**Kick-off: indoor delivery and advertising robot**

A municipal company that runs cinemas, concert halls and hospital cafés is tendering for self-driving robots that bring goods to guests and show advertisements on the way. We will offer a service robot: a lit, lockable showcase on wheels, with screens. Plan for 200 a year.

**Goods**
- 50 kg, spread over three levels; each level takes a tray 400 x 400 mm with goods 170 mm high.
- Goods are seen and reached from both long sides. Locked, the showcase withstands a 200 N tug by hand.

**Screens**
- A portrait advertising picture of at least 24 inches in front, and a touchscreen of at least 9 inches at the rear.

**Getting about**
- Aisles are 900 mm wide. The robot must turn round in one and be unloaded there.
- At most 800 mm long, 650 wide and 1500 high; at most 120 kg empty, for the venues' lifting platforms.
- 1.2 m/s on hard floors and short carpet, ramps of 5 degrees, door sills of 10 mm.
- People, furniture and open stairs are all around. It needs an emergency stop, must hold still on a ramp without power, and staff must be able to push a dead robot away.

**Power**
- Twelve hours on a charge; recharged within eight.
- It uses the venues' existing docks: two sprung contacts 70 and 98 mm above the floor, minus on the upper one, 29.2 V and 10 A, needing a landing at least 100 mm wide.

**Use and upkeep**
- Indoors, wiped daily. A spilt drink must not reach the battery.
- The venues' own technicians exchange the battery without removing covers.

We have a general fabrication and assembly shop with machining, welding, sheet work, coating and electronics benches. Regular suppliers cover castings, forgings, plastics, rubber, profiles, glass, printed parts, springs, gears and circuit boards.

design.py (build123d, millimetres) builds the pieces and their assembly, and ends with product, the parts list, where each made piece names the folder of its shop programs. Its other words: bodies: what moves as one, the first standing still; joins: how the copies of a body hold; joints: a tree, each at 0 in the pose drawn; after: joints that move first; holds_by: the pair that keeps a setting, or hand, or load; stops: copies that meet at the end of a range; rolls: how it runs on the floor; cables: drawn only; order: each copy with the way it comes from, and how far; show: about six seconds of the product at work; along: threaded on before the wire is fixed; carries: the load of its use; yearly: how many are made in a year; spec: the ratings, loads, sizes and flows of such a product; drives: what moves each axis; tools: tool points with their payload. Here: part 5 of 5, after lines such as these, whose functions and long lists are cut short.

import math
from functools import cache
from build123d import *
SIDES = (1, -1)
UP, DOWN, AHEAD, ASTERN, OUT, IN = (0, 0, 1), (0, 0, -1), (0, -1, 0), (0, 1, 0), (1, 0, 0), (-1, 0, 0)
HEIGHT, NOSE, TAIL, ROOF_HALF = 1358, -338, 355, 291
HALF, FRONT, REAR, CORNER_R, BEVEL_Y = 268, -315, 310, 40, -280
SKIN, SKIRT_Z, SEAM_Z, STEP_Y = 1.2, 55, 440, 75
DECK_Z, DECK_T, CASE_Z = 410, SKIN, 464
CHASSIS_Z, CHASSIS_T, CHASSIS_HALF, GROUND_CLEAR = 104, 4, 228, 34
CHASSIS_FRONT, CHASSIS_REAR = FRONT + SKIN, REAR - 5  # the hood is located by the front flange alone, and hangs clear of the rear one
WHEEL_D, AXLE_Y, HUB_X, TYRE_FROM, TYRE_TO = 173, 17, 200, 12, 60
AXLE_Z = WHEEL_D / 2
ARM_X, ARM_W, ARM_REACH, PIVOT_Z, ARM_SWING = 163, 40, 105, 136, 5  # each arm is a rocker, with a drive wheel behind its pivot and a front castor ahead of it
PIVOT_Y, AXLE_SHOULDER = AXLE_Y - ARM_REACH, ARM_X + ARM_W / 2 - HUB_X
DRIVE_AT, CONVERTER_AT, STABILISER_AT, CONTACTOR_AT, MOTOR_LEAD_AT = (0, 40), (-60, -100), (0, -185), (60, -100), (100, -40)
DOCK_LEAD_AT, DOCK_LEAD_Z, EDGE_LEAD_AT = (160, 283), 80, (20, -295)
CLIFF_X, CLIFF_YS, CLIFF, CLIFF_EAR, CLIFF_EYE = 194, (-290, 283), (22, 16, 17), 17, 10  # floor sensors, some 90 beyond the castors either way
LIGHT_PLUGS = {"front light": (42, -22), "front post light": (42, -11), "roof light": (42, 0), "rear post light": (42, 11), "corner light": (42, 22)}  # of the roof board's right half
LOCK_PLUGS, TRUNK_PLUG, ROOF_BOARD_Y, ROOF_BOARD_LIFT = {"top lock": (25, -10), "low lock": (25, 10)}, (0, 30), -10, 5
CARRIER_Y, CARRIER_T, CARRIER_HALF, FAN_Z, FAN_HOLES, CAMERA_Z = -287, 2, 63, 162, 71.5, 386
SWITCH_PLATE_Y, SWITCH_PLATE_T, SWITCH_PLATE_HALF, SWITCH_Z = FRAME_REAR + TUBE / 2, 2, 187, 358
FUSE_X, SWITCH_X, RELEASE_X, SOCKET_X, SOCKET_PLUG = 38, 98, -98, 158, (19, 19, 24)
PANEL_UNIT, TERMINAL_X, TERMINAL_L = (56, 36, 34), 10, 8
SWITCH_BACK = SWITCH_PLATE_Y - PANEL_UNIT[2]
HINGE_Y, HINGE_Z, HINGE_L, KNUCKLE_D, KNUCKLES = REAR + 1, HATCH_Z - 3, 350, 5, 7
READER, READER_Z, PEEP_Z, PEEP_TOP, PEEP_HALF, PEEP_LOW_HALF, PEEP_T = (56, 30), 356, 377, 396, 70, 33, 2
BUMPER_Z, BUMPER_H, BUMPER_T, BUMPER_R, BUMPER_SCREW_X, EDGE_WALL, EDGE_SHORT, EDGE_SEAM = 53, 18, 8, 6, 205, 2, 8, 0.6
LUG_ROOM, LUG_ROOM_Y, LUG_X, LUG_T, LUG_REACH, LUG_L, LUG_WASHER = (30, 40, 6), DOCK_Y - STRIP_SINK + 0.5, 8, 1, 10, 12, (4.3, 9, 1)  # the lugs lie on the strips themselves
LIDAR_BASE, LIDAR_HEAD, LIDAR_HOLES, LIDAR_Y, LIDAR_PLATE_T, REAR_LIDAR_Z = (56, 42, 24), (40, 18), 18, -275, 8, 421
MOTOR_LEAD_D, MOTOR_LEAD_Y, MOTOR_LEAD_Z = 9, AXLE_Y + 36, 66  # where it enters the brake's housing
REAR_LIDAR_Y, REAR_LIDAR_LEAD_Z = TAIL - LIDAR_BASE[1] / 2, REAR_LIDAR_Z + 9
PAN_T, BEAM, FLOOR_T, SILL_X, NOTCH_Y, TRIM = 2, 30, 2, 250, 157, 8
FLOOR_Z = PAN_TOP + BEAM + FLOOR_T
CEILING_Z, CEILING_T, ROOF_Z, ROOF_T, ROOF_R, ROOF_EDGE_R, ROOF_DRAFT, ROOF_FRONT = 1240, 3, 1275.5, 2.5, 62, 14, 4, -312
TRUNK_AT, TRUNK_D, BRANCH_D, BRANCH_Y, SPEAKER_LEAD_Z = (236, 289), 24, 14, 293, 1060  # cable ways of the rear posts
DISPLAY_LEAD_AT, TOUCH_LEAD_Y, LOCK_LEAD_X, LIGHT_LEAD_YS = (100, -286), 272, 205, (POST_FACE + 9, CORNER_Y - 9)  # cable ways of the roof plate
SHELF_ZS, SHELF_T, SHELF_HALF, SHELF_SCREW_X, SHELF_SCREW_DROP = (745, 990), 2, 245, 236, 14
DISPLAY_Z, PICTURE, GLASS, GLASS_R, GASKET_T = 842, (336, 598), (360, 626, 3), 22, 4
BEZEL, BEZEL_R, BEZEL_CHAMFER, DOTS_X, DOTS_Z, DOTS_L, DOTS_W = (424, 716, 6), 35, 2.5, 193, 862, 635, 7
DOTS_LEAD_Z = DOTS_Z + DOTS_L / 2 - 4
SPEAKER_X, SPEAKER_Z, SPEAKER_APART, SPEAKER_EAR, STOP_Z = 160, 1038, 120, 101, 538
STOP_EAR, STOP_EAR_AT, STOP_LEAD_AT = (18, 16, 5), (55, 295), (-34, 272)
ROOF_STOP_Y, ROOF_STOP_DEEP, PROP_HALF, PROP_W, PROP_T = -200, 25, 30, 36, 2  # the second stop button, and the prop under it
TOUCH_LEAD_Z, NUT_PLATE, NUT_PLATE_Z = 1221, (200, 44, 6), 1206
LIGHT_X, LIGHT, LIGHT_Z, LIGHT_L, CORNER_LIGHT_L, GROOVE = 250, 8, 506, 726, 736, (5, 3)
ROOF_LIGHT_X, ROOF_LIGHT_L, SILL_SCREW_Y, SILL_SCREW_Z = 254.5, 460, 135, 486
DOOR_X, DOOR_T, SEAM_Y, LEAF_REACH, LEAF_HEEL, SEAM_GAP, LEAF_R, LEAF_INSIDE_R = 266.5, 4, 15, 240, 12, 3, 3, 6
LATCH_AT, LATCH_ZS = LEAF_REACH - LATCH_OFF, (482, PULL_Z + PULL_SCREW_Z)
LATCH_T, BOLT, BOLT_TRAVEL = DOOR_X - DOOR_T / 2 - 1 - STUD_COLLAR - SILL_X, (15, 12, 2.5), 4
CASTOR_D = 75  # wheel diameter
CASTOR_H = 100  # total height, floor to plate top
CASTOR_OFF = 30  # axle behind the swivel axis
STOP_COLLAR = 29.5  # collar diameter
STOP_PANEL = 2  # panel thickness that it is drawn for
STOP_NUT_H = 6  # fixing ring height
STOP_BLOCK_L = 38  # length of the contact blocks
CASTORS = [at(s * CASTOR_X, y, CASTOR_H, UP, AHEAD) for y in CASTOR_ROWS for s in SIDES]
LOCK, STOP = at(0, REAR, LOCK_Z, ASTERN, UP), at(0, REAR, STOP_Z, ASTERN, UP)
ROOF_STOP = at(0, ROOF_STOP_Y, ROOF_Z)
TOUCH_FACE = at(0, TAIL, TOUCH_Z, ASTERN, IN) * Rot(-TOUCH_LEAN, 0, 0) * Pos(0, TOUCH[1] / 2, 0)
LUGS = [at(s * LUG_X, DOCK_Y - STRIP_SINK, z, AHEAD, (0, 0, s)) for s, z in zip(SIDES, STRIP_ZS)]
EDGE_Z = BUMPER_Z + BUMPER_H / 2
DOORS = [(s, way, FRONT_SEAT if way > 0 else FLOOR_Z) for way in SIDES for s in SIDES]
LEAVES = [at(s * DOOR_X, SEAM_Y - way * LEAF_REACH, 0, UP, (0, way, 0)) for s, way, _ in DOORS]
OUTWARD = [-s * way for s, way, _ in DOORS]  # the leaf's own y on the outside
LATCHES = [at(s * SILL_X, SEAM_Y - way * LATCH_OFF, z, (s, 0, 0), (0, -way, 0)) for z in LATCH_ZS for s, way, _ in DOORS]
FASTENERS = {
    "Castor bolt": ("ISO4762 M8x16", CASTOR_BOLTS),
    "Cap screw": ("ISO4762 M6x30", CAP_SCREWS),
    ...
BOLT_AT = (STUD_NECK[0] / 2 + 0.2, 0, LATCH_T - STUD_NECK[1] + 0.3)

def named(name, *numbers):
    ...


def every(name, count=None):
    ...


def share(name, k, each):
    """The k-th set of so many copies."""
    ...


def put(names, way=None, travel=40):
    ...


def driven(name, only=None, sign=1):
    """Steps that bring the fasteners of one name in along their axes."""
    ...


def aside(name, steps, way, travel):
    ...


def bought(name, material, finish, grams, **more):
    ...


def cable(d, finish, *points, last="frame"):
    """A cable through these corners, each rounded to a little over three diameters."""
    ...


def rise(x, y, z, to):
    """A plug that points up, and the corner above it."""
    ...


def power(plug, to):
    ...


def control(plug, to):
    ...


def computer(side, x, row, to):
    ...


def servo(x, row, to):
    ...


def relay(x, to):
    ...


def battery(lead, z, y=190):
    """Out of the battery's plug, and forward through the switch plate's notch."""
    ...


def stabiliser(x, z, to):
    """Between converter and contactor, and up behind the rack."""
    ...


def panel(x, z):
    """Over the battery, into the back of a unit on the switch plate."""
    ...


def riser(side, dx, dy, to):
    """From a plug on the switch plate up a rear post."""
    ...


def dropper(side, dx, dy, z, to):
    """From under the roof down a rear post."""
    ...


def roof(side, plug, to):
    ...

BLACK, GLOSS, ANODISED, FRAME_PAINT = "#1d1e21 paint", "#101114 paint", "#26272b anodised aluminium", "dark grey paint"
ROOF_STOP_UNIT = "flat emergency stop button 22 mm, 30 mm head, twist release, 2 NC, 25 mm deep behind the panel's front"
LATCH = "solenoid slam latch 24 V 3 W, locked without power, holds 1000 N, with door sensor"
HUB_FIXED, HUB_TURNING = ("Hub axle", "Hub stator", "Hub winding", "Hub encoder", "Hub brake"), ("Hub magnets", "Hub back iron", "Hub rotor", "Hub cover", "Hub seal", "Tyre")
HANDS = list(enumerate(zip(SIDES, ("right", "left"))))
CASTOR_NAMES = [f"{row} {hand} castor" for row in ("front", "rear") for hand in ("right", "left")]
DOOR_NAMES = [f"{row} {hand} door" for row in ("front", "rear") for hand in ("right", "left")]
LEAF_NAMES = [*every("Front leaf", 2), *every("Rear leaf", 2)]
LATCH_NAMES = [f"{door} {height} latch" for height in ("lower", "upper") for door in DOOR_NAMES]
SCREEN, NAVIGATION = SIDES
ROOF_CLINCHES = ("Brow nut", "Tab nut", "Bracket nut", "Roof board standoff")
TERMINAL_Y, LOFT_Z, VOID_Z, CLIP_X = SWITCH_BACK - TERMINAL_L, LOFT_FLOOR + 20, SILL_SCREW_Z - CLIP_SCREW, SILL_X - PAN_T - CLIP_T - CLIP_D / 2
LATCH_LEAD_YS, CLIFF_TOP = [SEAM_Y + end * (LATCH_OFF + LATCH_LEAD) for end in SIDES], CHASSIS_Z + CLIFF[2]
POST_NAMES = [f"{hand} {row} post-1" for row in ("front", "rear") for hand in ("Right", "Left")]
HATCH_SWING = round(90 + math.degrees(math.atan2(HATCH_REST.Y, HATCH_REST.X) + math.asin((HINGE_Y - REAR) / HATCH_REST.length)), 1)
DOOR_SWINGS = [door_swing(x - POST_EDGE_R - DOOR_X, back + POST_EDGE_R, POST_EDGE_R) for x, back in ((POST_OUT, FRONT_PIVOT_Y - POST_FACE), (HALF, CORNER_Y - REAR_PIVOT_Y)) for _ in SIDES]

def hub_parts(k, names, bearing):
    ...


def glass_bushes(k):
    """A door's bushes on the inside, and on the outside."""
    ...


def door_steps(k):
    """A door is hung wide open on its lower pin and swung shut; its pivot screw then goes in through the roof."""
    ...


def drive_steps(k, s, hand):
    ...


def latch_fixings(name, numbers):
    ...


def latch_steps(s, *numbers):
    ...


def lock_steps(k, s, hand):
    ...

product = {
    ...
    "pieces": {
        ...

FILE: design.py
        "Roof stop nut": bought(ROOF_STOP_UNIT, "pa6", "grey plastic", 4, threads=[{"male": False, "d": 22, "pitch": 1.5, "from": [0, 0, -STOP_PANEL - STOP_NUT_H], "to": [0, 0, -STOP_PANEL]}]),
        "Roof stop contacts": bought(ROOF_STOP_UNIT, "pa6", "grey plastic", 15),
        "Door latch": bought(LATCH, "steel", "black paint", 55),
        "Latch bolt": bought(LATCH, "stainless steel", "stainless steel", 4),
        "Post light": bought("LED light bar 8 x 8 x 726, 24 V 2 W, self-adhesive", "PC", "#8fd4ff plastic", 45),
        "Corner light": bought("LED neon strip 4.6 x 3 x 736, 24 V 1 W, self-adhesive", "silicone", "#2f8cff plastic", 12),
        "Roof light": bought("LED light bar 8 x 6 x 460, 24 V 1 W, self-adhesive", "PC", "#8fd4ff plastic", 23),
        "Front light": bought("LED dot strip 635, 48 lamps, 24 V 2 W, self-adhesive", "PC", "#35b8ff plastic", 16),
        "Antenna": bought("4G and Wi-Fi antenna 110 x 22, self-adhesive", "ABS", "black plastic", 25),
        **{name: {"bought": standard, **({"finish": "blackened steel"} if standard.startswith("ISO") else {"finish": BLACK} if standard.startswith("STUD") else {})} for name, (standard, _) in FASTENERS.items()},
    },
    "bodies": {
        "frame": ["Chassis-1"],
        **{f"{hand} arm": [f"Swing arm-{k + 1}", f"Axle cap-{k + 1}", f"Castor seat-{k + 1}", f"Castor plate-{k + 1}", *share("Arm bush", k, 2), *share("Cap screw", k, 4), *share("Seat screw", k, 4),
                           *share("Seat bolt", k, 4), *hub_parts(k, HUB_FIXED, "inner")] for k, (s, hand) in HANDS},
        **{f"{hand} wheel": hub_parts(k, HUB_TURNING, "outer") for k, (s, hand) in HANDS},
        **{f"{name} fork": [f"Castor fork-{k + 1}"] for k, name in enumerate(CASTOR_NAMES)},
        **{f"{name} wheel": [f"Castor wheel-{k + 1}"] for k, name in enumerate(CASTOR_NAMES)},
        **{name: [LEAF_NAMES[k], *(f"{part}-{k + 1}" for part in ("Door pull", "Door button", "Pull washer", "Pull screw")), *named("Latch stud", k + 1, k + 5), *sum(glass_bushes(k), []),
                  *share("Door shoe", k, 2), *share("Shoe liner", k, 2), *share("Door bush", k, 2), *share("Shoe screw", k, 4)] for k, name in enumerate(DOOR_NAMES)},
        **{name: [f"Latch bolt-{k + 1}"] for k, name in enumerate(LATCH_NAMES)},
        "hatch": ["Hatch-1", "Hinge moving leaf-1", "Lock barrel-1", "Lock nut-1", "Dock marker-1"],
        "lock": ["Lock plug-1", "Lock cam-1"],
        "stop button": ["Stop button head-1"],
        "roof stop button": ["Roof stop head-1"],
    },
    "joins": [
        # projection-welded nuts, and MIG welds of the base frame
        *([nut, "Chassis-1", "weld"] for nut in every("Castor nut", 8) + every("Suspension nut", 12)),
        *([tube, "Chassis-1", "weld"] for tube in [*every("Upright", 4), *every("Bearer", 4), "Cross bearer-1"]), *([bearer, "Cross bearer-1", "weld"] for bearer in named("Bearer", 3, 4)),
        *([f"Upright-{k + 1}", f"Side rail-{k % 2 + 1}", "weld"] for k in range(4)),
        *([cross, side, "weld"] for cross in ("Front rail-1", "Rear rail-1") for side in every("Side rail", 2)),
        ["Spacer-1", "Front rail-1", "weld"], *([f"Spacer-{k + 2}", f"Side rail-{k % 2 + 1}", "weld"] for k in range(4)),
        *(["Battery tray-1", bearer, "weld"] for bearer in every("Bearer", 2)),
        # TIG welds of the hood, ground flush, spot welds of the hinge, and TIG welds of the showcase's frame
        ["Front shell-1", "Rear shell-1", "weld"], ["Deck-1", "Front shell-1", "weld"], ["Deck-1", "Rear shell-1", "weld"], ["Keeper-1", "Rear shell-1", "weld"],
        ["Hinge fixed leaf-1", "Rear shell-1", "weld"], ["Hinge moving leaf-1", "Hatch-1", "weld"],
        *([beam, "Pan-1", "weld"] for beam in ("Beam-1", "Beam-2", "Cross beam-1", "Collar-1")), *(["Cross beam-1", beam, "weld"] for beam in every("Beam", 2)),
        *([f"Beam sleeve-{k + 1}", beam, "weld"] for k, beam in enumerate(["Cross beam-1"] + 2 * every("Beam", 2))),
        *([f"{row} post foot-{n}", f"Beam-{n}", "weld"] for row in ("Front", "Rear") for n in (1, 2)), *([foot, "Pan-1", "weld"] for foot in every("Front post foot", 2)),
        # a rivet nut's neck folds behind the wall, and is drawn as sold; nuts and studs that are clinched into sheet stand as pressed
        *([f"Rail nut-{k + 1}", rail, "crimp"] for k, rail in enumerate(2 * ["Front rail-1"] + 2 * every("Side rail", 2) + 4 * ["Rear rail-1"] + 2 * ["Front rail-1"])),
        *([nut, "Collar-1", "press"] for nut in every("Mount nut")), *([nut, "Front shell-1", "press"] for nut in every("Vent nut") + named("Cover nut", 2, 4)),
        *([nut, "Rear shell-1", "press"] for nut in every("Grip stud") + named("Cover nut", 1, 3)), *([post, "Rack-1", "press"] for post in every("Board standoff")),
        *([nut, "Rear panel-1", "press"] for nut in every("Bar stud") + every("Speaker stud")), *([nut, "Showcase floor-1", "press"] for nut in every("Stop cover nut")), *([nut, "Window bar-1", "press"] for nut in every("Window nut")),
        *([nut, "Fan carrier-1", "press"] for nut in every("Fan nut")), *([nut, "Pan-1", "press"] for nut in every("Chin nut") + every("Latch nut", 8)),
        *([nut, f"Lock bracket-{k + 1}", "press"] for k in range(2) for nut in latch_fixings("Latch nut", (k + 5, k + 7))), *([insert, "Bumper-1", "press"] for insert in every("Bumper insert")),
        *([nut, "Roof plate-1", "press"] for name in ROOF_CLINCHES for nut in every(name)), *([nut, "Roof plate-1", "press"] for nut in every("Pivot nut", 4)),
        # bushes, pivot pins and grommets
        *([f"Arm bush-{k + 1}", f"Swing arm-{k // 2 + 1}", "press"] for k in range(4)), *([f"Door bush-{k + 1}", f"Door shoe-{k + 1}", "press"] for k in range(8)),
        *(join for n in (1, 2) for join in ([f"Arm pin-{n}", f"Clevis-{n}", "press"], [f"Pin clip-{n}", f"Arm pin-{n}", "snap"])),
        *([grommet, "Chassis-1", "snap"] for grommet in ["Edge grommet-1", *every("Lead grommet", 5)]), *([grommet, "Pan-1", "snap"] for grommet in every("Pan grommet", 2)),
        ["Sheet grommet-1", "Deck-1", "snap"], ["Sheet grommet-2", "Rear shell-1", "snap"], ["Touchscreen grommet-1", "Rear panel-1", "snap"], ["Floor grommet-1", "Showcase floor-1", "snap"],
        *([grommet, sheet, "snap"] for grommet, sheet in zip(every("Trunk grommet", 7), 2 * ["Showcase floor-1"] + 5 * ["Roof plate-1"])),
        *([grommet, sheet, "snap"] for grommet, sheet in zip(every("Branch grommet", 8), 6 * ["Roof plate-1"] + POST_NAMES[2:])), *([plug, "Roof-1", "snap"] for plug in every("Roof plug", 4)),
        # bonded with acrylic foam tape or cement
        *([piece, "Fascia-1", "glue"] for piece in ("Bezel-1", "Cover glass-1", "Display gasket-1", *every("Front light", 2))),
        *([piece, "Roof plate-1", "glue"] for piece in every("Roof light", 2) + every("Antenna", 2)),
        *([f"Post light-{k + 1}", name, "glue"] for k, name in enumerate(POST_NAMES)),
        ["Corner light-1", "Right rear post-1", "glue"], ["Corner light-2", "Left rear post-1", "glue"],
        ["Lower window-1", "Rear panel-1", "glue"], ["Upper window-1", "Rear panel-1", "glue"], ["Touchscreen module-1", "Touchscreen bezel-1", "glue"], ["Touchscreen bezel-1", "Touchscreen housing-1", "glue"],
        ["Camera window-1", "Vent panel-1", "glue"], ["Card reader-1", "Vent panel-1", "glue"], ["Dock marker-1", "Hatch-1", "glue"],
        *([length, "Bumper-1", "glue"] for length in ("Safety edge-1", *every("Safety edge wing", 2))),
        *([runner, "Showcase floor-1", "glue"] for runner in every("Tray runner", 2)),
        ["Cover hook-1", "Wheel cover-1", "glue"], ["Cover hook-2", "Wheel cover-2", "glue"], *([pad, "Battery strap-1", "glue"] for pad in every("Strap pad", 2)),
        ["Touchscreen nut plate-1", "Touchscreen housing-1", "glue"], ["Window trim-1", "Upper window-1", "glue"],
        # the roof stop button's nut clamps its prop, and the liners are clipped onto the glass
        ["Stop prop-1", "Roof-1", "clamp"],
        *([liner, leaf_name, "clamp"] for k, leaf_name in enumerate(LEAF_NAMES) for liner in share("Shoe liner", k, 2)),
    ],
    "joints": [
        # the arms are drawn as the robot stands on a level floor; they rock only as the floor moves them, each by itself
        *({"name": f"{hand} suspension", "type": "hinge", "on": "frame", "moves": f"{hand} arm", "at": [s * ARM_X, PIVOT_Y, PIVOT_Z], "axis": OUT, "range": [-ARM_SWING, ARM_SWING], "holds_by": "load"} for k, (s, hand) in HANDS),
        *({"name": f"{hand} wheel", "type": "hinge", "on": f"{hand} arm", "moves": f"{hand} wheel", "at": [s * (HUB_X + (TYRE_FROM + TYRE_TO) / 2), AXLE_Y, AXLE_Z], "axis": OUT} for k, (s, hand) in HANDS),
        *({"name": f"{name} swivel", "type": "hinge", "on": on, "moves": f"{name} fork", "at": place.position, "axis": UP} for name, place, on in zip(CASTOR_NAMES, CASTORS, ("right arm", "left arm", "frame", "frame"))),
        *({"name": f"{name} wheel", "type": "hinge", "on": f"{name} fork", "moves": f"{name} wheel", "at": (place * Pos(-CASTOR_OFF, 0, CASTOR_D / 2 - CASTOR_H)).position, "axis": OUT} for name, place in zip(CASTOR_NAMES, CASTORS)),
        # a leaf swings by hand once its two latches have drawn their bolts, and locks itself when it is pushed shut; the hatch is held by its lock
        *({"name": name, "type": "hinge", "on": "frame", "moves": name, "at": (LEAVES[k] * Pos(0, 0, DOORS[k][2])).position, "axis": [0, 0, OUTWARD[k]], "range": [0, DOOR_SWINGS[k]],
           "after": {latch: BOLT_TRAVEL for latch in LATCH_NAMES[k::4]}, "holds_by": "hand"} for k, name in enumerate(DOOR_NAMES)),
        *({"name": name, "type": "slide", "on": "frame", "moves": name, "at": (latch * Pos(BOLT_AT)).position, "axis": latch.x_axis.direction, "range": [0, BOLT_TRAVEL]} for name, latch in zip(LATCH_NAMES, LATCHES)),
        {"name": "hatch", "type": "hinge", "on": "frame", "moves": "hatch", "at": [0, HINGE_Y, HINGE_Z], "axis": IN, "range": [0, HATCH_SWING], "after": {"hatch lock": 90}, "holds_by": "hand"},
        {"name": "hatch lock", "type": "hinge", "on": "hatch", "moves": "lock", "at": LOCK.position, "axis": ASTERN, "range": [0, 90], "holds_by": ["Lock plug-1", "Lock barrel-1"]},
        {"name": "stop button", "type": "slide", "on": "frame", "moves": "stop button", "at": STOP.position, "axis": AHEAD, "range": [0, 5], "holds_by": ["Stop button head-1", "Stop button body-1"]},
        {"name": "roof stop button", "type": "slide", "on": "frame", "moves": "roof stop button", "at": ROOF_STOP.position, "axis": DOWN, "range": [0, 5], "holds_by": ["Roof stop head-1", "Roof stop body-1"]},
    ],
    "stops": [
        *({"joint": f"{hand} suspension", "at": way * ARM_SWING, "between": [f"Swing arm-{k + 1}", f"Buffer-{2 * k + 1 + (way < 0)}"]} for k, (s, hand) in HANDS for way in SIDES),
        *({"joint": name, "at": 0, "between": [f"Latch stud-{k + 5}", f"Door latch-{k + 5}"]} for k, name in enumerate(DOOR_NAMES)),
        *({"joint": name, "at": DOOR_SWINGS[k], "between": [f"Door shoe-{2 * k + 2}", POST_NAMES[k]]} for k, name in enumerate(DOOR_NAMES)),
        {"joint": "hatch", "at": 0, "between": ["Hatch-1", "Keeper-1"]}, {"joint": "hatch", "at": HATCH_SWING, "between": ["Hatch-1", "Charging block-1"]},
    ],
    # 155 kg on 5 degrees ask 7 Nm of each wheel, and 10.4 Nm while gaining 0.5 m/s2; the controller keeps to 1.2 m/s, and slows as the lidars see something near
    # It crosses floor that the camera hasn't seen at 0.3 m/s, from which the floor sensors stop it in 50, and backs at 0.15 m/s
    # The rockers give the tyres two fifths of the weight, over a hollow as on the level: 430 N empty, 610 N loaded and 630 N in a full stop, which asks a friction of 0.37
    "drives": [
        *({"joint": f"{hand} wheel", "by": [f"Hub stator-{k + 1}", f"Hub magnets-{k + 1}"], "rated": 7.5, "peak": 18, "speed": 960, "brake": True} for k, (s, hand) in HANDS),
        *({"joint": name, "by": [f"Door latch-{k + 1}", f"Latch bolt-{k + 1}"], "rated": 2, "peak": 4, "speed": 80} for k, name in enumerate(LATCH_NAMES)),
    ],
    "rolls": {"along": AHEAD, "wheels": [*([f"{hand} wheel", f"Tyre-{k + 1}"] for k, (s, hand) in HANDS), *([f"{name} wheel", f"Castor wheel-{k + 1}"] for k, name in enumerate(CASTOR_NAMES))]},
    "tools": [{"on": "Shelf-1", "at": [0, SEAM_Y, SHELF_ZS[0]], "payload_kg": 50}],  # the load of all three levels, taken at the middle one
    "carries": [{"on": [tray], "newtons": 164} for tray in ("Showcase floor-1", "Shelf-1", "Shelf-2")],  # 50 kg over three levels
    # Supply rails
    #   pack 25.6 V 60 Ah > battery plug > 40 A fuse > main switch > contactor (50 A) > servo drive > hub motors, 7.5 A rated and 18 A peak each; 10 mm2 wire to the drive
    #   main switch > 4 mm2 wire > stabiliser, 24 V 8 A from a flat to a full pack > 1.5 mm2 wire > power board, fused by branch: converter, navigation computer, display,
    #   control board; its own 5 V 1 A feeds the lidars
    #   converter 12 V 10 A > screen computer > touchscreen, speakers, card reader, antennas; the charging strips lead to the pack's own charging port, 29.2 V 10 A,
    #   with minus on the upper strip, which the open hatch comes near
    #   pack's service output, 2 A, live with the main switch off and on the reserve that the robot leaves when it shuts down > brake release switch
    #   hand battery, 25.6 V 1 Ah, supplied with the robot: it has the pack's socket with only the service output live, and takes the place of a failed pack
    # Drivers and inputs
    #   hub motors: phases, encoder and brake in one lead from each brake housing to the servo drive; the control board commands it by CAN, lifts the brakes and holds them at half voltage
    #   control board outputs: contactor coil, precharge, brakes, the four latches of each side, lights, fan; a watchdog chip of its own resets a hung controller within 90 ms, and all of them fall
    #   control board's programming header: its lead bridges the fifth pin to 3.3 V, which stops the watchdog for as long as it is plugged in
    #   control board inputs: door sensors, floor sensors (the two of each end in series), edge relay, stop button, contactor's mirror contact, the drive's voltage, pack (CAN)
    #   stop circuit, in wire: +24 V > rear stop button > roof stop button > edge relay > brake release switch > contactor's coil, precharge and brakes; any of the four cuts the drives and lets the brakes fall
    #   stop buttons: their leads are joined in series in the trunk socket's plug; their second contacts, in series too, tell the controller
    #   edge relay: it watches the safety edge through its end resistor, without the controller; its second contact takes away the servo drive's enable
    #   contactor: it closes only once the drive has been charged through a transistor, a T 0.5 A fuse and 10 ohm; the controller gives that 0.3 s, and a welded contactor bars the next start
    #   brake release switch, behind the hatch: two poles change the brakes over to the service output and the third opens the stop circuit, so that the robot is pushed with its drives dead
    #   doors: the two latches at a sill or bracket share a lead; the four sensors of a side lie in series, so that it reads shut only with both leaves home at top and bottom
    #   with the controller dead, 24 V on the latches' cores of the trunk plug, behind the locked hatch, opens them
    #   showcase: it unplugs at two sockets behind the hatch; its leads rise in the rear posts, and the roof board has a plug for each light and lock
    #   navigation computer: both lidars, depth camera, control board, screen computer
    #   plugs of the control board: those with unlike pins differ in pitch or pin count; stop button, brakes and contactor have a latching series of their own
    "cables": [
        cable(6, "red plastic", *battery("plus", SWITCH_Z), (FUSE_X - TERMINAL_X, 190, SWITCH_Z), (FUSE_X - TERMINAL_X, TERMINAL_Y, SWITCH_Z)),
        cable(6, "red plastic", (FUSE_X + TERMINAL_X, TERMINAL_Y, SWITCH_Z), (FUSE_X + TERMINAL_X, 200, SWITCH_Z), (SWITCH_X - TERMINAL_X, 200, SWITCH_Z), (SWITCH_X - TERMINAL_X, TERMINAL_Y, SWITCH_Z)),
        cable(6, "red plastic", (SWITCH_X + TERMINAL_X, TERMINAL_Y, SWITCH_Z), (SWITCH_X + TERMINAL_X, 90, SWITCH_Z), (69, -18, 330), (69, -18, 176), *rise(69, -100, CHASSIS_Z + 49, 176)[::-1]),
        cable(6, "red plastic", *rise(51, -100, CHASSIS_Z + 49, 176), *servo(8, -1, 176)[::-1]),
        cable(6, "black plastic", *battery("minus", 362), *servo(-8, -1, 362)[::-1]),
        cable(4, "red plastic", (SWITCH_X + TERMINAL_X, TERMINAL_Y + 1, SWITCH_Z + 3), (SWITCH_X + TERMINAL_X, TERMINAL_Y + 1, SWITCH_Z + 20), (SWITCH_X, 80, SWITCH_Z + 20), *stabiliser(8, 118, 310)[::-1]),
        cable(4, "black plastic", *battery("return", 350), *stabiliser(2, 118, 300)[::-1]),
        cable(4, "red and black plastic", *stabiliser(-4, 118, 246), *power("supply", 246)[::-1]),
        *(cable(MOTOR_LEAD_D, "black rubber", *servo(s * 52, -1, 178), *rise(s * MOTOR_LEAD_AT[0], MOTOR_LEAD_AT[1], 178, MOTOR_LEAD_Z), (s * 85, MOTOR_LEAD_Y, MOTOR_LEAD_Z),
                (s * (HUB_X + AXLE_SHOULDER + 1), MOTOR_LEAD_Y, MOTOR_LEAD_Z), last=f"{hand} arm") for k, (s, hand) in HANDS),
        *(cable(4, colour, (lug * Pos(LUG_REACH, 0, LUG_L)).position, (s * LUG_X, REAR + 9, lug.position.Z + s * LUG_REACH), (s * LUG_X, CHASSIS_REAR + 2, DOCK_LEAD_Z), (s * LUG_X, DOCK_LEAD_AT[1], DOCK_LEAD_Z),
                *rise(s * DOCK_LEAD_AT[0], DOCK_LEAD_AT[1], DOCK_LEAD_Z, 290), (s * 168, 186, 305), (s * 168, 176, 339), *battery(lead, 339, 176)[::-1])
          for s, lug, colour, lead in zip(SIDES, LUGS, ("red plastic", "black plastic"), ("charge plus", "charge minus"))),
        cable(4, "red and black plastic", *power("converter", 235), (-14, -20, 235), (-22, -20, 170), (-45, -45, 125), (-45, -63, 120)),
        cable(4, "red and black plastic", (-75, -63, 120), (-75, -34, 120), (-70, -34, 275), *computer(SCREEN, -40, 1, 275)[::-1]),
        cable(4, "red and black plastic", *power("navigation", 268), *computer(NAVIGATION, 40, 1, 268)[::-1]),
        cable(4, "red and black plastic", *power("control", 240), *control("supply", 240)[::-1]),
        cable(4, "grey plastic", *computer(SCREEN, -40, -1, 265), *computer(NAVIGATION, 40, -1, 265)[::-1]),
        cable(3, "grey plastic", *control("host", 262), *computer(NAVIGATION, 20, 1, 262)[::-1]),
        cable(3, "violet plastic", *control("drive bus", 250), *servo(0, 1, 250)[::-1]),
        cable(3, "violet plastic", *control("battery bus", 354), *battery("data", 354)[::-1]),
        cable(4, "yellow plastic", *control("brakes", 366), *panel(RELEASE_X, 366)),
        cable(3, "red and black plastic", *servo(-48, 1, 346), (RELEASE_X - 12, 120, 346), (RELEASE_X - 12, SWITCH_BACK, 346)),
        cable(3, "red and black plastic", *battery("service", 348), (RELEASE_X + 12, 190, 348), (RELEASE_X + 12, SWITCH_BACK, 348)),
        cable(3, "red and black plastic", *control("contactor", 225), (25, -25, 225), (30, -25, 125), (60, -55, 125), (60, -80.5, 125)),
        cable(3, "grey plastic", *control("link", 230), (20, -22, 230), (24, -22, 134), (60, -52, 134), (60, -80.5, 134)),
        cable(2, "red and black plastic", *control("fan", 255), (-20, -272, 255), (-20, -272, FAN_Z + 40)),
        cable(2, "black plastic", *relay(-28, 272), (EDGE_LEAD_AT[0], -255, 272), (*EDGE_LEAD_AT, 272), (*EDGE_LEAD_AT, EDGE_Z), (EDGE_LEAD_AT[0], FRONT - BUMPER_T, EDGE_Z)),
        cable(4, "yellow plastic", *control("edge", 258), *relay(-10, 258)[::-1]),
        cable(3, "yellow plastic", *relay(26, 175), *servo(-60, 1, 175)[::-1]),
        *(cable(2.5, "grey plastic", *control("front floor", 284), *rise(s * CLIFF_X, CLIFF_YS[0], CLIFF_TOP, 284)[::-1]) for s in SIDES),
        *(cable(2.5, "grey plastic", *control("rear floor", 280), (s * 178, 70, 280), (s * 178, CLIFF_YS[1], 280), *rise(s * CLIFF_X, CLIFF_YS[1], CLIFF_TOP, 160)[::-1]) for s in SIDES),
        cable(4, "black plastic", *computer(NAVIGATION, 15, -1, 320), (2, LIDAR_Y, 345), (2, LIDAR_Y, DECK_Z + LIDAR_PLATE_T)),
        cable(2, "red and black plastic", *power("lidars", 325), (-2.5, LIDAR_Y, 335), (-2.5, LIDAR_Y, DECK_Z + LIDAR_PLATE_T)),
        cable(4, "black plastic", *computer(NAVIGATION, -10, 1, 372), (2, 110, 372), (2, 110, REAR_LIDAR_LEAD_Z), (2, REAR + 3, REAR_LIDAR_LEAD_Z)),
        cable(2, "red and black plastic", *power("lidars", 366), (-2.5, 104, 366), (-2.5, 104, REAR_LIDAR_LEAD_Z), (-2.5, REAR + 3, REAR_LIDAR_LEAD_Z)),
        cable(4, "black plastic", *computer(NAVIGATION, -20, -1, 320), (-78, -299, 345), (-78, -299, CAMERA_Z), (-45, -299, CAMERA_Z)),
        cable(3, "black plastic", *computer(SCREEN, -10, -1, 330), (15, -265, READER_Z - 9), (15, FRONT - SKIN + 9, READER_Z - 9)),
        # from the rack to the two sockets
        cable(4, "red and black plastic", *power("display", 370), *panel(18 - SOCKET_X, 370)),
        cable(4, "grey plastic", *computer(SCREEN, -20, 1, 358), *panel(18 - SOCKET_X, 358)),
        *(cable(3, colour, *control(plug, z), *panel(x - SOCKET_X, z)) for plug, colour, x, z in (
            ("stop", "yellow plastic", -18, 352), ("left lock", "grey plastic", -9, 352), ("right lock", "grey plastic", 0, 352), ("lights", "white plastic", 9, 352))),
        *(cable(d, "black plastic", *computer(SCREEN, x, 1, 352), *panel(SOCKET_X + x - 24, 352)) for d, x in ((5, 8), (4, 20), (2.5, 32), (2.5, 42))),
        # from the sockets up the rear posts
        cable(5, "grey plastic", *riser(-1, -1, -4, LOFT_Z + 4), (-30, 180, LOFT_Z + 4), *roof(1, TRUNK_PLUG, LOFT_Z + 4)[::-1]),
        cable(4, "yellow plastic", *riser(-1, -4, 4.5, VOID_Z + 4), *rise(*STOP_LEAD_AT, VOID_Z + 4, STOP_Z + 5), (-STOP_BLOCK_L / 2, STOP_LEAD_AT[1], STOP_Z + 5)),
        cable(3, "yellow plastic", *riser(-1, 3, 0, LOFT_Z + 8), (0, ROOF_STOP_Y + 60, LOFT_Z + 8), (0, ROOF_STOP_Y + 35, ROOF_Z - 19), (0, ROOF_STOP_Y + STOP_COLLAR / 2, ROOF_Z - 19)),
        cable(2.5, "grey plastic", *riser(-1, 0, 6, SPEAKER_LEAD_Z), (-SPEAKER_X - 29, BRANCH_Y, SPEAKER_LEAD_Z)),
        cable(2.5, "grey plastic", *riser(-1, 0, 2, LOFT_Z + 3), *dropper(1, 0, 6, LOFT_Z + 3, SPEAKER_LEAD_Z), (SPEAKER_X + 29, BRANCH_Y, SPEAKER_LEAD_Z)),
        *(cable(d, colour, *riser(s, dx, dy, LOFT_Z - 4), (s * 190, 150, LOFT_Z - 4), *rise(s * (DISPLAY_LEAD_AT[0] - 3), DISPLAY_LEAD_AT[1], LOFT_Z - 4, DISPLAY_Z + 210))
          for s, d, colour, dx, dy in ((1, 5, "black plastic", -1, -4), (-1, 4, "red and black plastic", -5.5, 0))),
        cable(4, "black plastic", *riser(1, -5.5, 0, LOFT_Z - 4), *rise(0, TOUCH_LEAD_Y, LOFT_Z - 4, TOUCH_LEAD_Z), (0, 334.8, TOUCH_LEAD_Z)),
        *(cable(2.5, "black plastic", *riser(1, dx, dy, LOFT_Z - 9), (x, y, LOFT_Z - 9), (x, 131, LOFT_Z - 9)) for dx, dy, x, y in ((-4, 4.5, 90, 240), (0, 2, -90, 235))),
        # from the roof board to the lights and locks
        *(cable(2, "white plastic", *roof(s, LIGHT_PLUGS[light], LOFT_Z), *((s * x, y, z) for x, y, z in rest)) for s in SIDES for light, rest in (
            ("front light", [*rise(DISPLAY_LEAD_AT[0] + 4, DISPLAY_LEAD_AT[1], LOFT_Z, 1205), (DOTS_X, -298, DOTS_LEAD_Z), (DOTS_X, FRONT, DOTS_LEAD_Z)]),
            ("front post light", rise(LIGHT_X, LIGHT_LEAD_YS[0] - 2.5, LOFT_Z, LIGHT_Z + LIGHT_L)),
            ("rear post light", rise(LIGHT_X, LIGHT_LEAD_YS[1] + 2.5, LOFT_Z, LIGHT_Z + LIGHT_L)),
            ("roof light", [*rise(LIGHT_X, LIGHT_LEAD_YS[1], LOFT_Z, CEILING_Z - 4.5), (ROOF_LIGHT_X, SEAM_Y + ROOF_LIGHT_L / 2, CEILING_Z - 4.5)]),
            ("corner light", [*dropper(1, 5, 3, LOFT_Z, VOID_Z), *rise(254.5, 296.5, VOID_Z, FLOOR_Z - FLOOR_T)]))),
        *(cable(3, "grey plastic", *roof(s, LOCK_PLUGS[lock], LOFT_Z + 4), *((s * x, y, z) for x, y, z in rest)) for s in SIDES for lock, rest in (
            ("top lock", [*rise(LOCK_LEAD_X, SEAM_Y, LOFT_Z + 4, LATCH_ZS[1] + 2), *((x, LATCH_LEAD_YS[0], LATCH_ZS[1] + 2) for x in (225, SILL_X))]),
            ("low lock", [*dropper(1, 4.5, -3, LOFT_Z + 4, VOID_Z), (CLIP_X, SILL_SCREW_Y + 20, VOID_Z), (CLIP_X, SILL_SCREW_Y - 20, VOID_Z), *((x, LATCH_LEAD_YS[0], LATCH_ZS[0] + 2) for x in (225, SILL_X))]))),
        *(cable(3, "grey plastic", *((s * x, y, z - 2) for x, y in zip((SILL_X, 234, 234, SILL_X), sorted(2 * LATCH_LEAD_YS)))) for s in SIDES for z in LATCH_ZS),
    ],
    # Clinch nuts and studs are pressed into the bare, flat blanks, before these are bent, welded and coated; the coat covers the studs' flush heads, and the threads are masked
    # Frame, hood and showcase frame are each welded and coated before anything is screwed to them
    "order": [
        put("Chassis-1"), put(every("Castor nut", 8), UP, 15), put([*every("Suspension nut", 12), "Cross bearer-1"], DOWN), put(named("Bearer", 3, 4), DOWN),
        put(every("Upright", 4) + every("Bearer", 2), UP), put("Battery tray-1", UP), put(every("Side rail", 2), UP), put(["Front rail-1", "Rear rail-1"], UP), put(every("Spacer", 5), UP),
        put(every("Rail nut", 6), UP, 15), put(named("Rail nut", 7, 8, 9, 10), ASTERN, 15), put(named("Rail nut", 11, 12), DOWN, 15),
        put(every("Motor gland", 2) + every("Lead grommet", 2), UP, 20), put(named("Lead grommet", 4, 5), AHEAD, 15), put("Edge grommet-1", ASTERN, 15),
        put(every("Buffer", 4) + every("Clevis", 2), UP, 20), put(every("Clevis screw"), UP, 80),
        *(step for k, (s, hand) in HANDS for step in drive_steps(k, s, hand)),
        *(put([f"Castor {part}-{k}" for part in ("plate", "fork", "wheel")], DOWN) for k in range(1, 5)),
        *({"put": [bolt for name in ("Seat bolt", "Castor bolt") for k in range(2) for bolt in share(name, k, 4)[half:half + 2]], "path": [[0, 0, -18], [s * 12, 0, 0], [0, 0, -100]]} for half, s in ((0, 1), (2, -1))),
        {"put": ["Stabiliser-1"], "path": [[0, 0, 20], [0, 20, 0], [0, 0, 300]]},
        put(["Servo drive-1", "Converter-1", "Contactor-1", "Edge relay-1", *every("Floor sensor", 4), *every("Rack pillar", 4)], UP, 320), *driven("Unit screw"), *driven("Sensor screw"),
        *aside("fan and camera", [put("Fan carrier-1"), *driven("Fan nut"), put(["Fan frame-1", "Fan rotor-1"], ASTERN), *driven("Fan screw"), put("Depth camera-1", AHEAD), *driven("Camera screw")], AHEAD, 90),
        *({"put": [f"Carrier screw-{k + 1}"], "path": [[0, 0, 20], [s * 30, 0, 0], [0, 0, 300]]} for k, (s, hand) in HANDS), put(named("Rail washer", 11, 12), DOWN, 15), *driven("Stay screw"), put("Lead grommet-3", UP, 20),
        put(["Battery-1", "Battery plug-1"], ASTERN, 220), *aside("strap", [put("Battery strap-1"), put(every("Strap pad", 2), DOWN)], UP, 380), *driven("Strap screw"), put("Battery chock-1", ASTERN), *driven("Chock screw"),
        *aside("switches", [
            put("Switch plate-1"), put(["Main switch-1", *every("Main switch terminal", 2)], AHEAD), put(["Main fuse-1", *every("Main fuse terminal", 2)], AHEAD),
            put(["Brake release switch-1", "Signal socket-1", "Trunk socket-1"], AHEAD), *driven("Switch screw"),
        ], ASTERN, 60), put(named("Rail washer", 7, 8, 9, 10), ASTERN, 15), *driven("Switch plate screw"),
        {"group": "electronics", "steps": [
            put("Rack-1"), *driven("Board standoff", sign=-1), put(["Power board-1", "Control board-1", "Screen computer-1", "Navigation computer-1"], UP), *driven("Board screw"), *driven("Computer screw"),
        ]}, {"put": ["@electronics"], "path": [[0, 0, 35], [0, 60, 0], [0, 0, 300]]}, *driven("Rack screw"),  # the base is wired and tried before the hood goes on
        {"group": "hood", "steps": [
            put("Rear shell-1"), *driven("Grip stud", sign=-1), *driven("Cover nut", named("Cover nut", 1, 3)),
            *aside("front shell", [put("Front shell-1"), *driven("Cover nut", named("Cover nut", 2, 4)), *driven("Vent nut")], AHEAD, 40),
            put("Deck-1", UP, 60), put("Keeper-1", AHEAD), put(["Hinge fixed leaf-1", "Hinge moving leaf-1"], AHEAD), put("Hatch-1", ASTERN),
            put(["Lock barrel-1", "Lock plug-1"], ASTERN), put("Lock nut-1", AHEAD), put("Lock cam-1", AHEAD), put("Dock marker-1", ASTERN),
            put("Grip pocket-1", IN), put("Grip pocket-2", OUT), *driven("Grip nut"), put("Sheet grommet-1", DOWN, 15), put("Sheet grommet-2", AHEAD, 15),
            put("Lidar plate-1", UP), put(["Lidar-1", "Lidar head-1"], UP), *driven("Front lidar screw"),
        ]}, {"put": ["@hood"], "path": [[0, -1.9, 0], [0, 0, 450]]},  # lowered clear of both flanges, then pushed back against the front one
        *aside("bumper", [put("Bumper-1"), *driven("Bumper insert"), put(["Safety edge-1", *every("Safety edge wing", 2)], AHEAD)], AHEAD, 60), *driven("Bumper screw"), put(every("Rail washer", 6), UP, 15), *driven("Deck screw"),
        put(every("Dock spacer", 2), ASTERN, 15), *aside("charging contacts", [
            put("Charging block-1"), put(every("Charging strip", 2), ASTERN), *driven("Strip screw"), put(every("Charging lug", 2), AHEAD), put(every("Lug washer", 2), AHEAD), *driven("Lug screw"),
        ], ASTERN, 40), *driven("Dock screw"),
        *aside("vent", [put("Vent panel-1"), put("Camera window-1", ASTERN), put("Card reader-1", AHEAD)], AHEAD, 40), *driven("Vent screw"),
        *(step for k, (s, hand) in HANDS for step in ({"group": f"{hand} cover", "steps": [put(f"Wheel cover-{k + 1}"), put(f"Cover hook-{k + 1}", (-s, 0, 0))]},
                                                       {"put": [f"@{hand} cover"], "path": [[0, 0, -8], [s * 40, 0, 0]]})), *driven("Cover screw"),

        *aside("showcase frame", [
            put("Pan-1"), *driven("Latch nut", every("Latch nut", 8)), *driven("Chin nut"), put(every("Beam", 2), UP), put("Cross beam-1", UP),
            *aside("collar", [put("Collar-1"), *driven("Mount nut")], ASTERN, 260), put(every("Beam sleeve", 5) + every("Front post foot", 2) + every("Rear post foot", 2), UP),
            put(every("Pan grommet", 2), DOWN, 15), *(step for k, (s, hand) in HANDS for step in latch_steps(s, k + 1, k + 3)), put(every("Cable clip", 2), UP), *driven("Sill screw"),
            *({"put": [f"Sill nut-{k + 1}"], "path": [[-s * 10, 0, 0], [0, 0, 40]]} for k, (s, hand) in HANDS),
            *aside("showcase floor", [put("Showcase floor-1"), *driven("Stop cover nut"), put(every("Trunk grommet", 2), DOWN, 15), put("Floor grommet-1", UP, 15), put(every("Tray runner", 2), UP, 15)], UP, 40), put(every("Door pin", 4), UP, 15),
            put(POST_NAMES, UP), *driven("Front foot screw"), *driven("Rear foot screw"), put("Branch grommet-7", IN, 15), put("Branch grommet-8", OUT, 15),
        ], UP, 60), put(every("Case washer", 5), UP, 15), *driven("Case bolt"),
        *(step for k in range(2) for step in (put(f"Shelf-{k + 1}", UP, 560), *driven("Shelf screw", share("Shelf screw", k, 4)))),
        put(named("Post light", 1, 2), UP, 760), put(named("Post light", 3, 4), UP, 760), put(every("Corner light", 2), UP, 760),
        *aside("display", [put("Bulkhead-1"), put(["Display-1", "Display screen-1"], AHEAD), *driven("Display screw")], AHEAD, 80), *driven("Bulkhead screw"),
        *aside("fascia", [put("Fascia-1"), put("Display gasket-1", ASTERN), put(["Bezel-1", "Cover glass-1"], AHEAD), put(every("Front light", 2), AHEAD)], AHEAD, 100), *driven("Fascia screw"), *driven("Chin screw"),
        *aside("roof plate", [
            put("Roof plate-1"), *(step for name in ROOF_CLINCHES for step in driven(name, sign=-1 if name.endswith("standoff") else 1)), put(every("Pivot nut", 4), UP, 15),
            put(named("Trunk grommet", 3, 4, 5, 6, 7) + every("Branch grommet", 6), UP, 15), put(every("Roof light", 2), DOWN), *(step for k, (s, hand) in HANDS for step in lock_steps(k, s, hand)), *driven("Bracket screw"),
            put([*every("Roof pillar", 4), *every("Antenna", 2), "Roof board-1"], UP), *driven("Ceiling screw"), *driven("Roof board screw"),
        ], UP, 40), *driven("Head screw"), *aside("roof", [
            put("Roof-1"), put("Stop prop-1", DOWN), put(["Roof stop body-1", "Roof stop head-1"], UP), put("Roof stop nut-1", DOWN), put("Roof stop contacts-1", DOWN),
        ], UP, 40), *driven("Roof screw"), put("Brow-1", AHEAD, 60), *driven("Brow screw"),
        *aside("rear panel", [
            put("Rear panel-1"), *driven("Bar stud", sign=-1), *driven("Speaker stud", sign=-1), put("Touchscreen grommet-1", AHEAD, 15),
            put(["Lower window-1", "Upper window-1", *every("Speaker", 2)], AHEAD), put("Window bar-1", AHEAD), *driven("Window nut"),
            *driven("Bar nut"), *driven("Speaker nut"), *driven("Window screw"), put(["Stop button body-1", "Stop button head-1"], ASTERN), put("Stop button nut-1", AHEAD), put("Stop button contacts-1", AHEAD),
            put("Window trim-1", ASTERN),
            *aside("touchscreen", [
                put("Touchscreen housing-1"), put("Touchscreen nut plate-1", ASTERN, 60),
                *aside("screen and bezel", [put(["Touchscreen-1", "Touchscreen module-1"]), put("Touchscreen bezel-1", TOUCH_FACE.z_axis.direction)], TOUCH_FACE.z_axis.direction, 40),
            ], ASTERN, 60), *driven("Touch screw"),
        ], ASTERN, 80), *driven("Panel screw"), *driven("Tab screw"),
        {"put": ["Stop cover-1"], "path": [[0, -60, 0], [0, 0, 20], [0, -200, 0], [400, 0, 0]]}, {"put": every("Stop cover screw"), "path": [[0, 0, 18], [0, -260, 0], [400, 0, 0]]},
        *(step for k in range(4) for step in door_steps(k)), put(every("Roof plug", 4), UP, 15),
        put("Lidar mount-1", ASTERN), *driven("Mount screw"), put(["Lidar-2", "Lidar head-2"], ASTERN, 60), *driven("Rear lidar screw"),
    ],
    "show": [
        {"light": True, "seconds": 0.3},
        {"move": {"roll": 700}, "seconds": 1.8},
        {"move": {name: BOLT_TRAVEL for name in LATCH_NAMES}, "seconds": 0.2},
        {"move": {name: 100 for name in DOOR_NAMES}, "seconds": 1.4},
        {"move": {name: 0 for name in DOOR_NAMES}, "seconds": 1.2},
        {"move": {name: 0 for name in LATCH_NAMES}, "seconds": 0.2},
        {"move": {"roll": 1200}, "seconds": 1.4},
    ],
    "spec": {"size": [2 * ROOF_HALF, TAIL - NOSE, HEIGHT], "grams": 93600, "volts": 25.6, "watts": 128, "run_hours": 12},
}
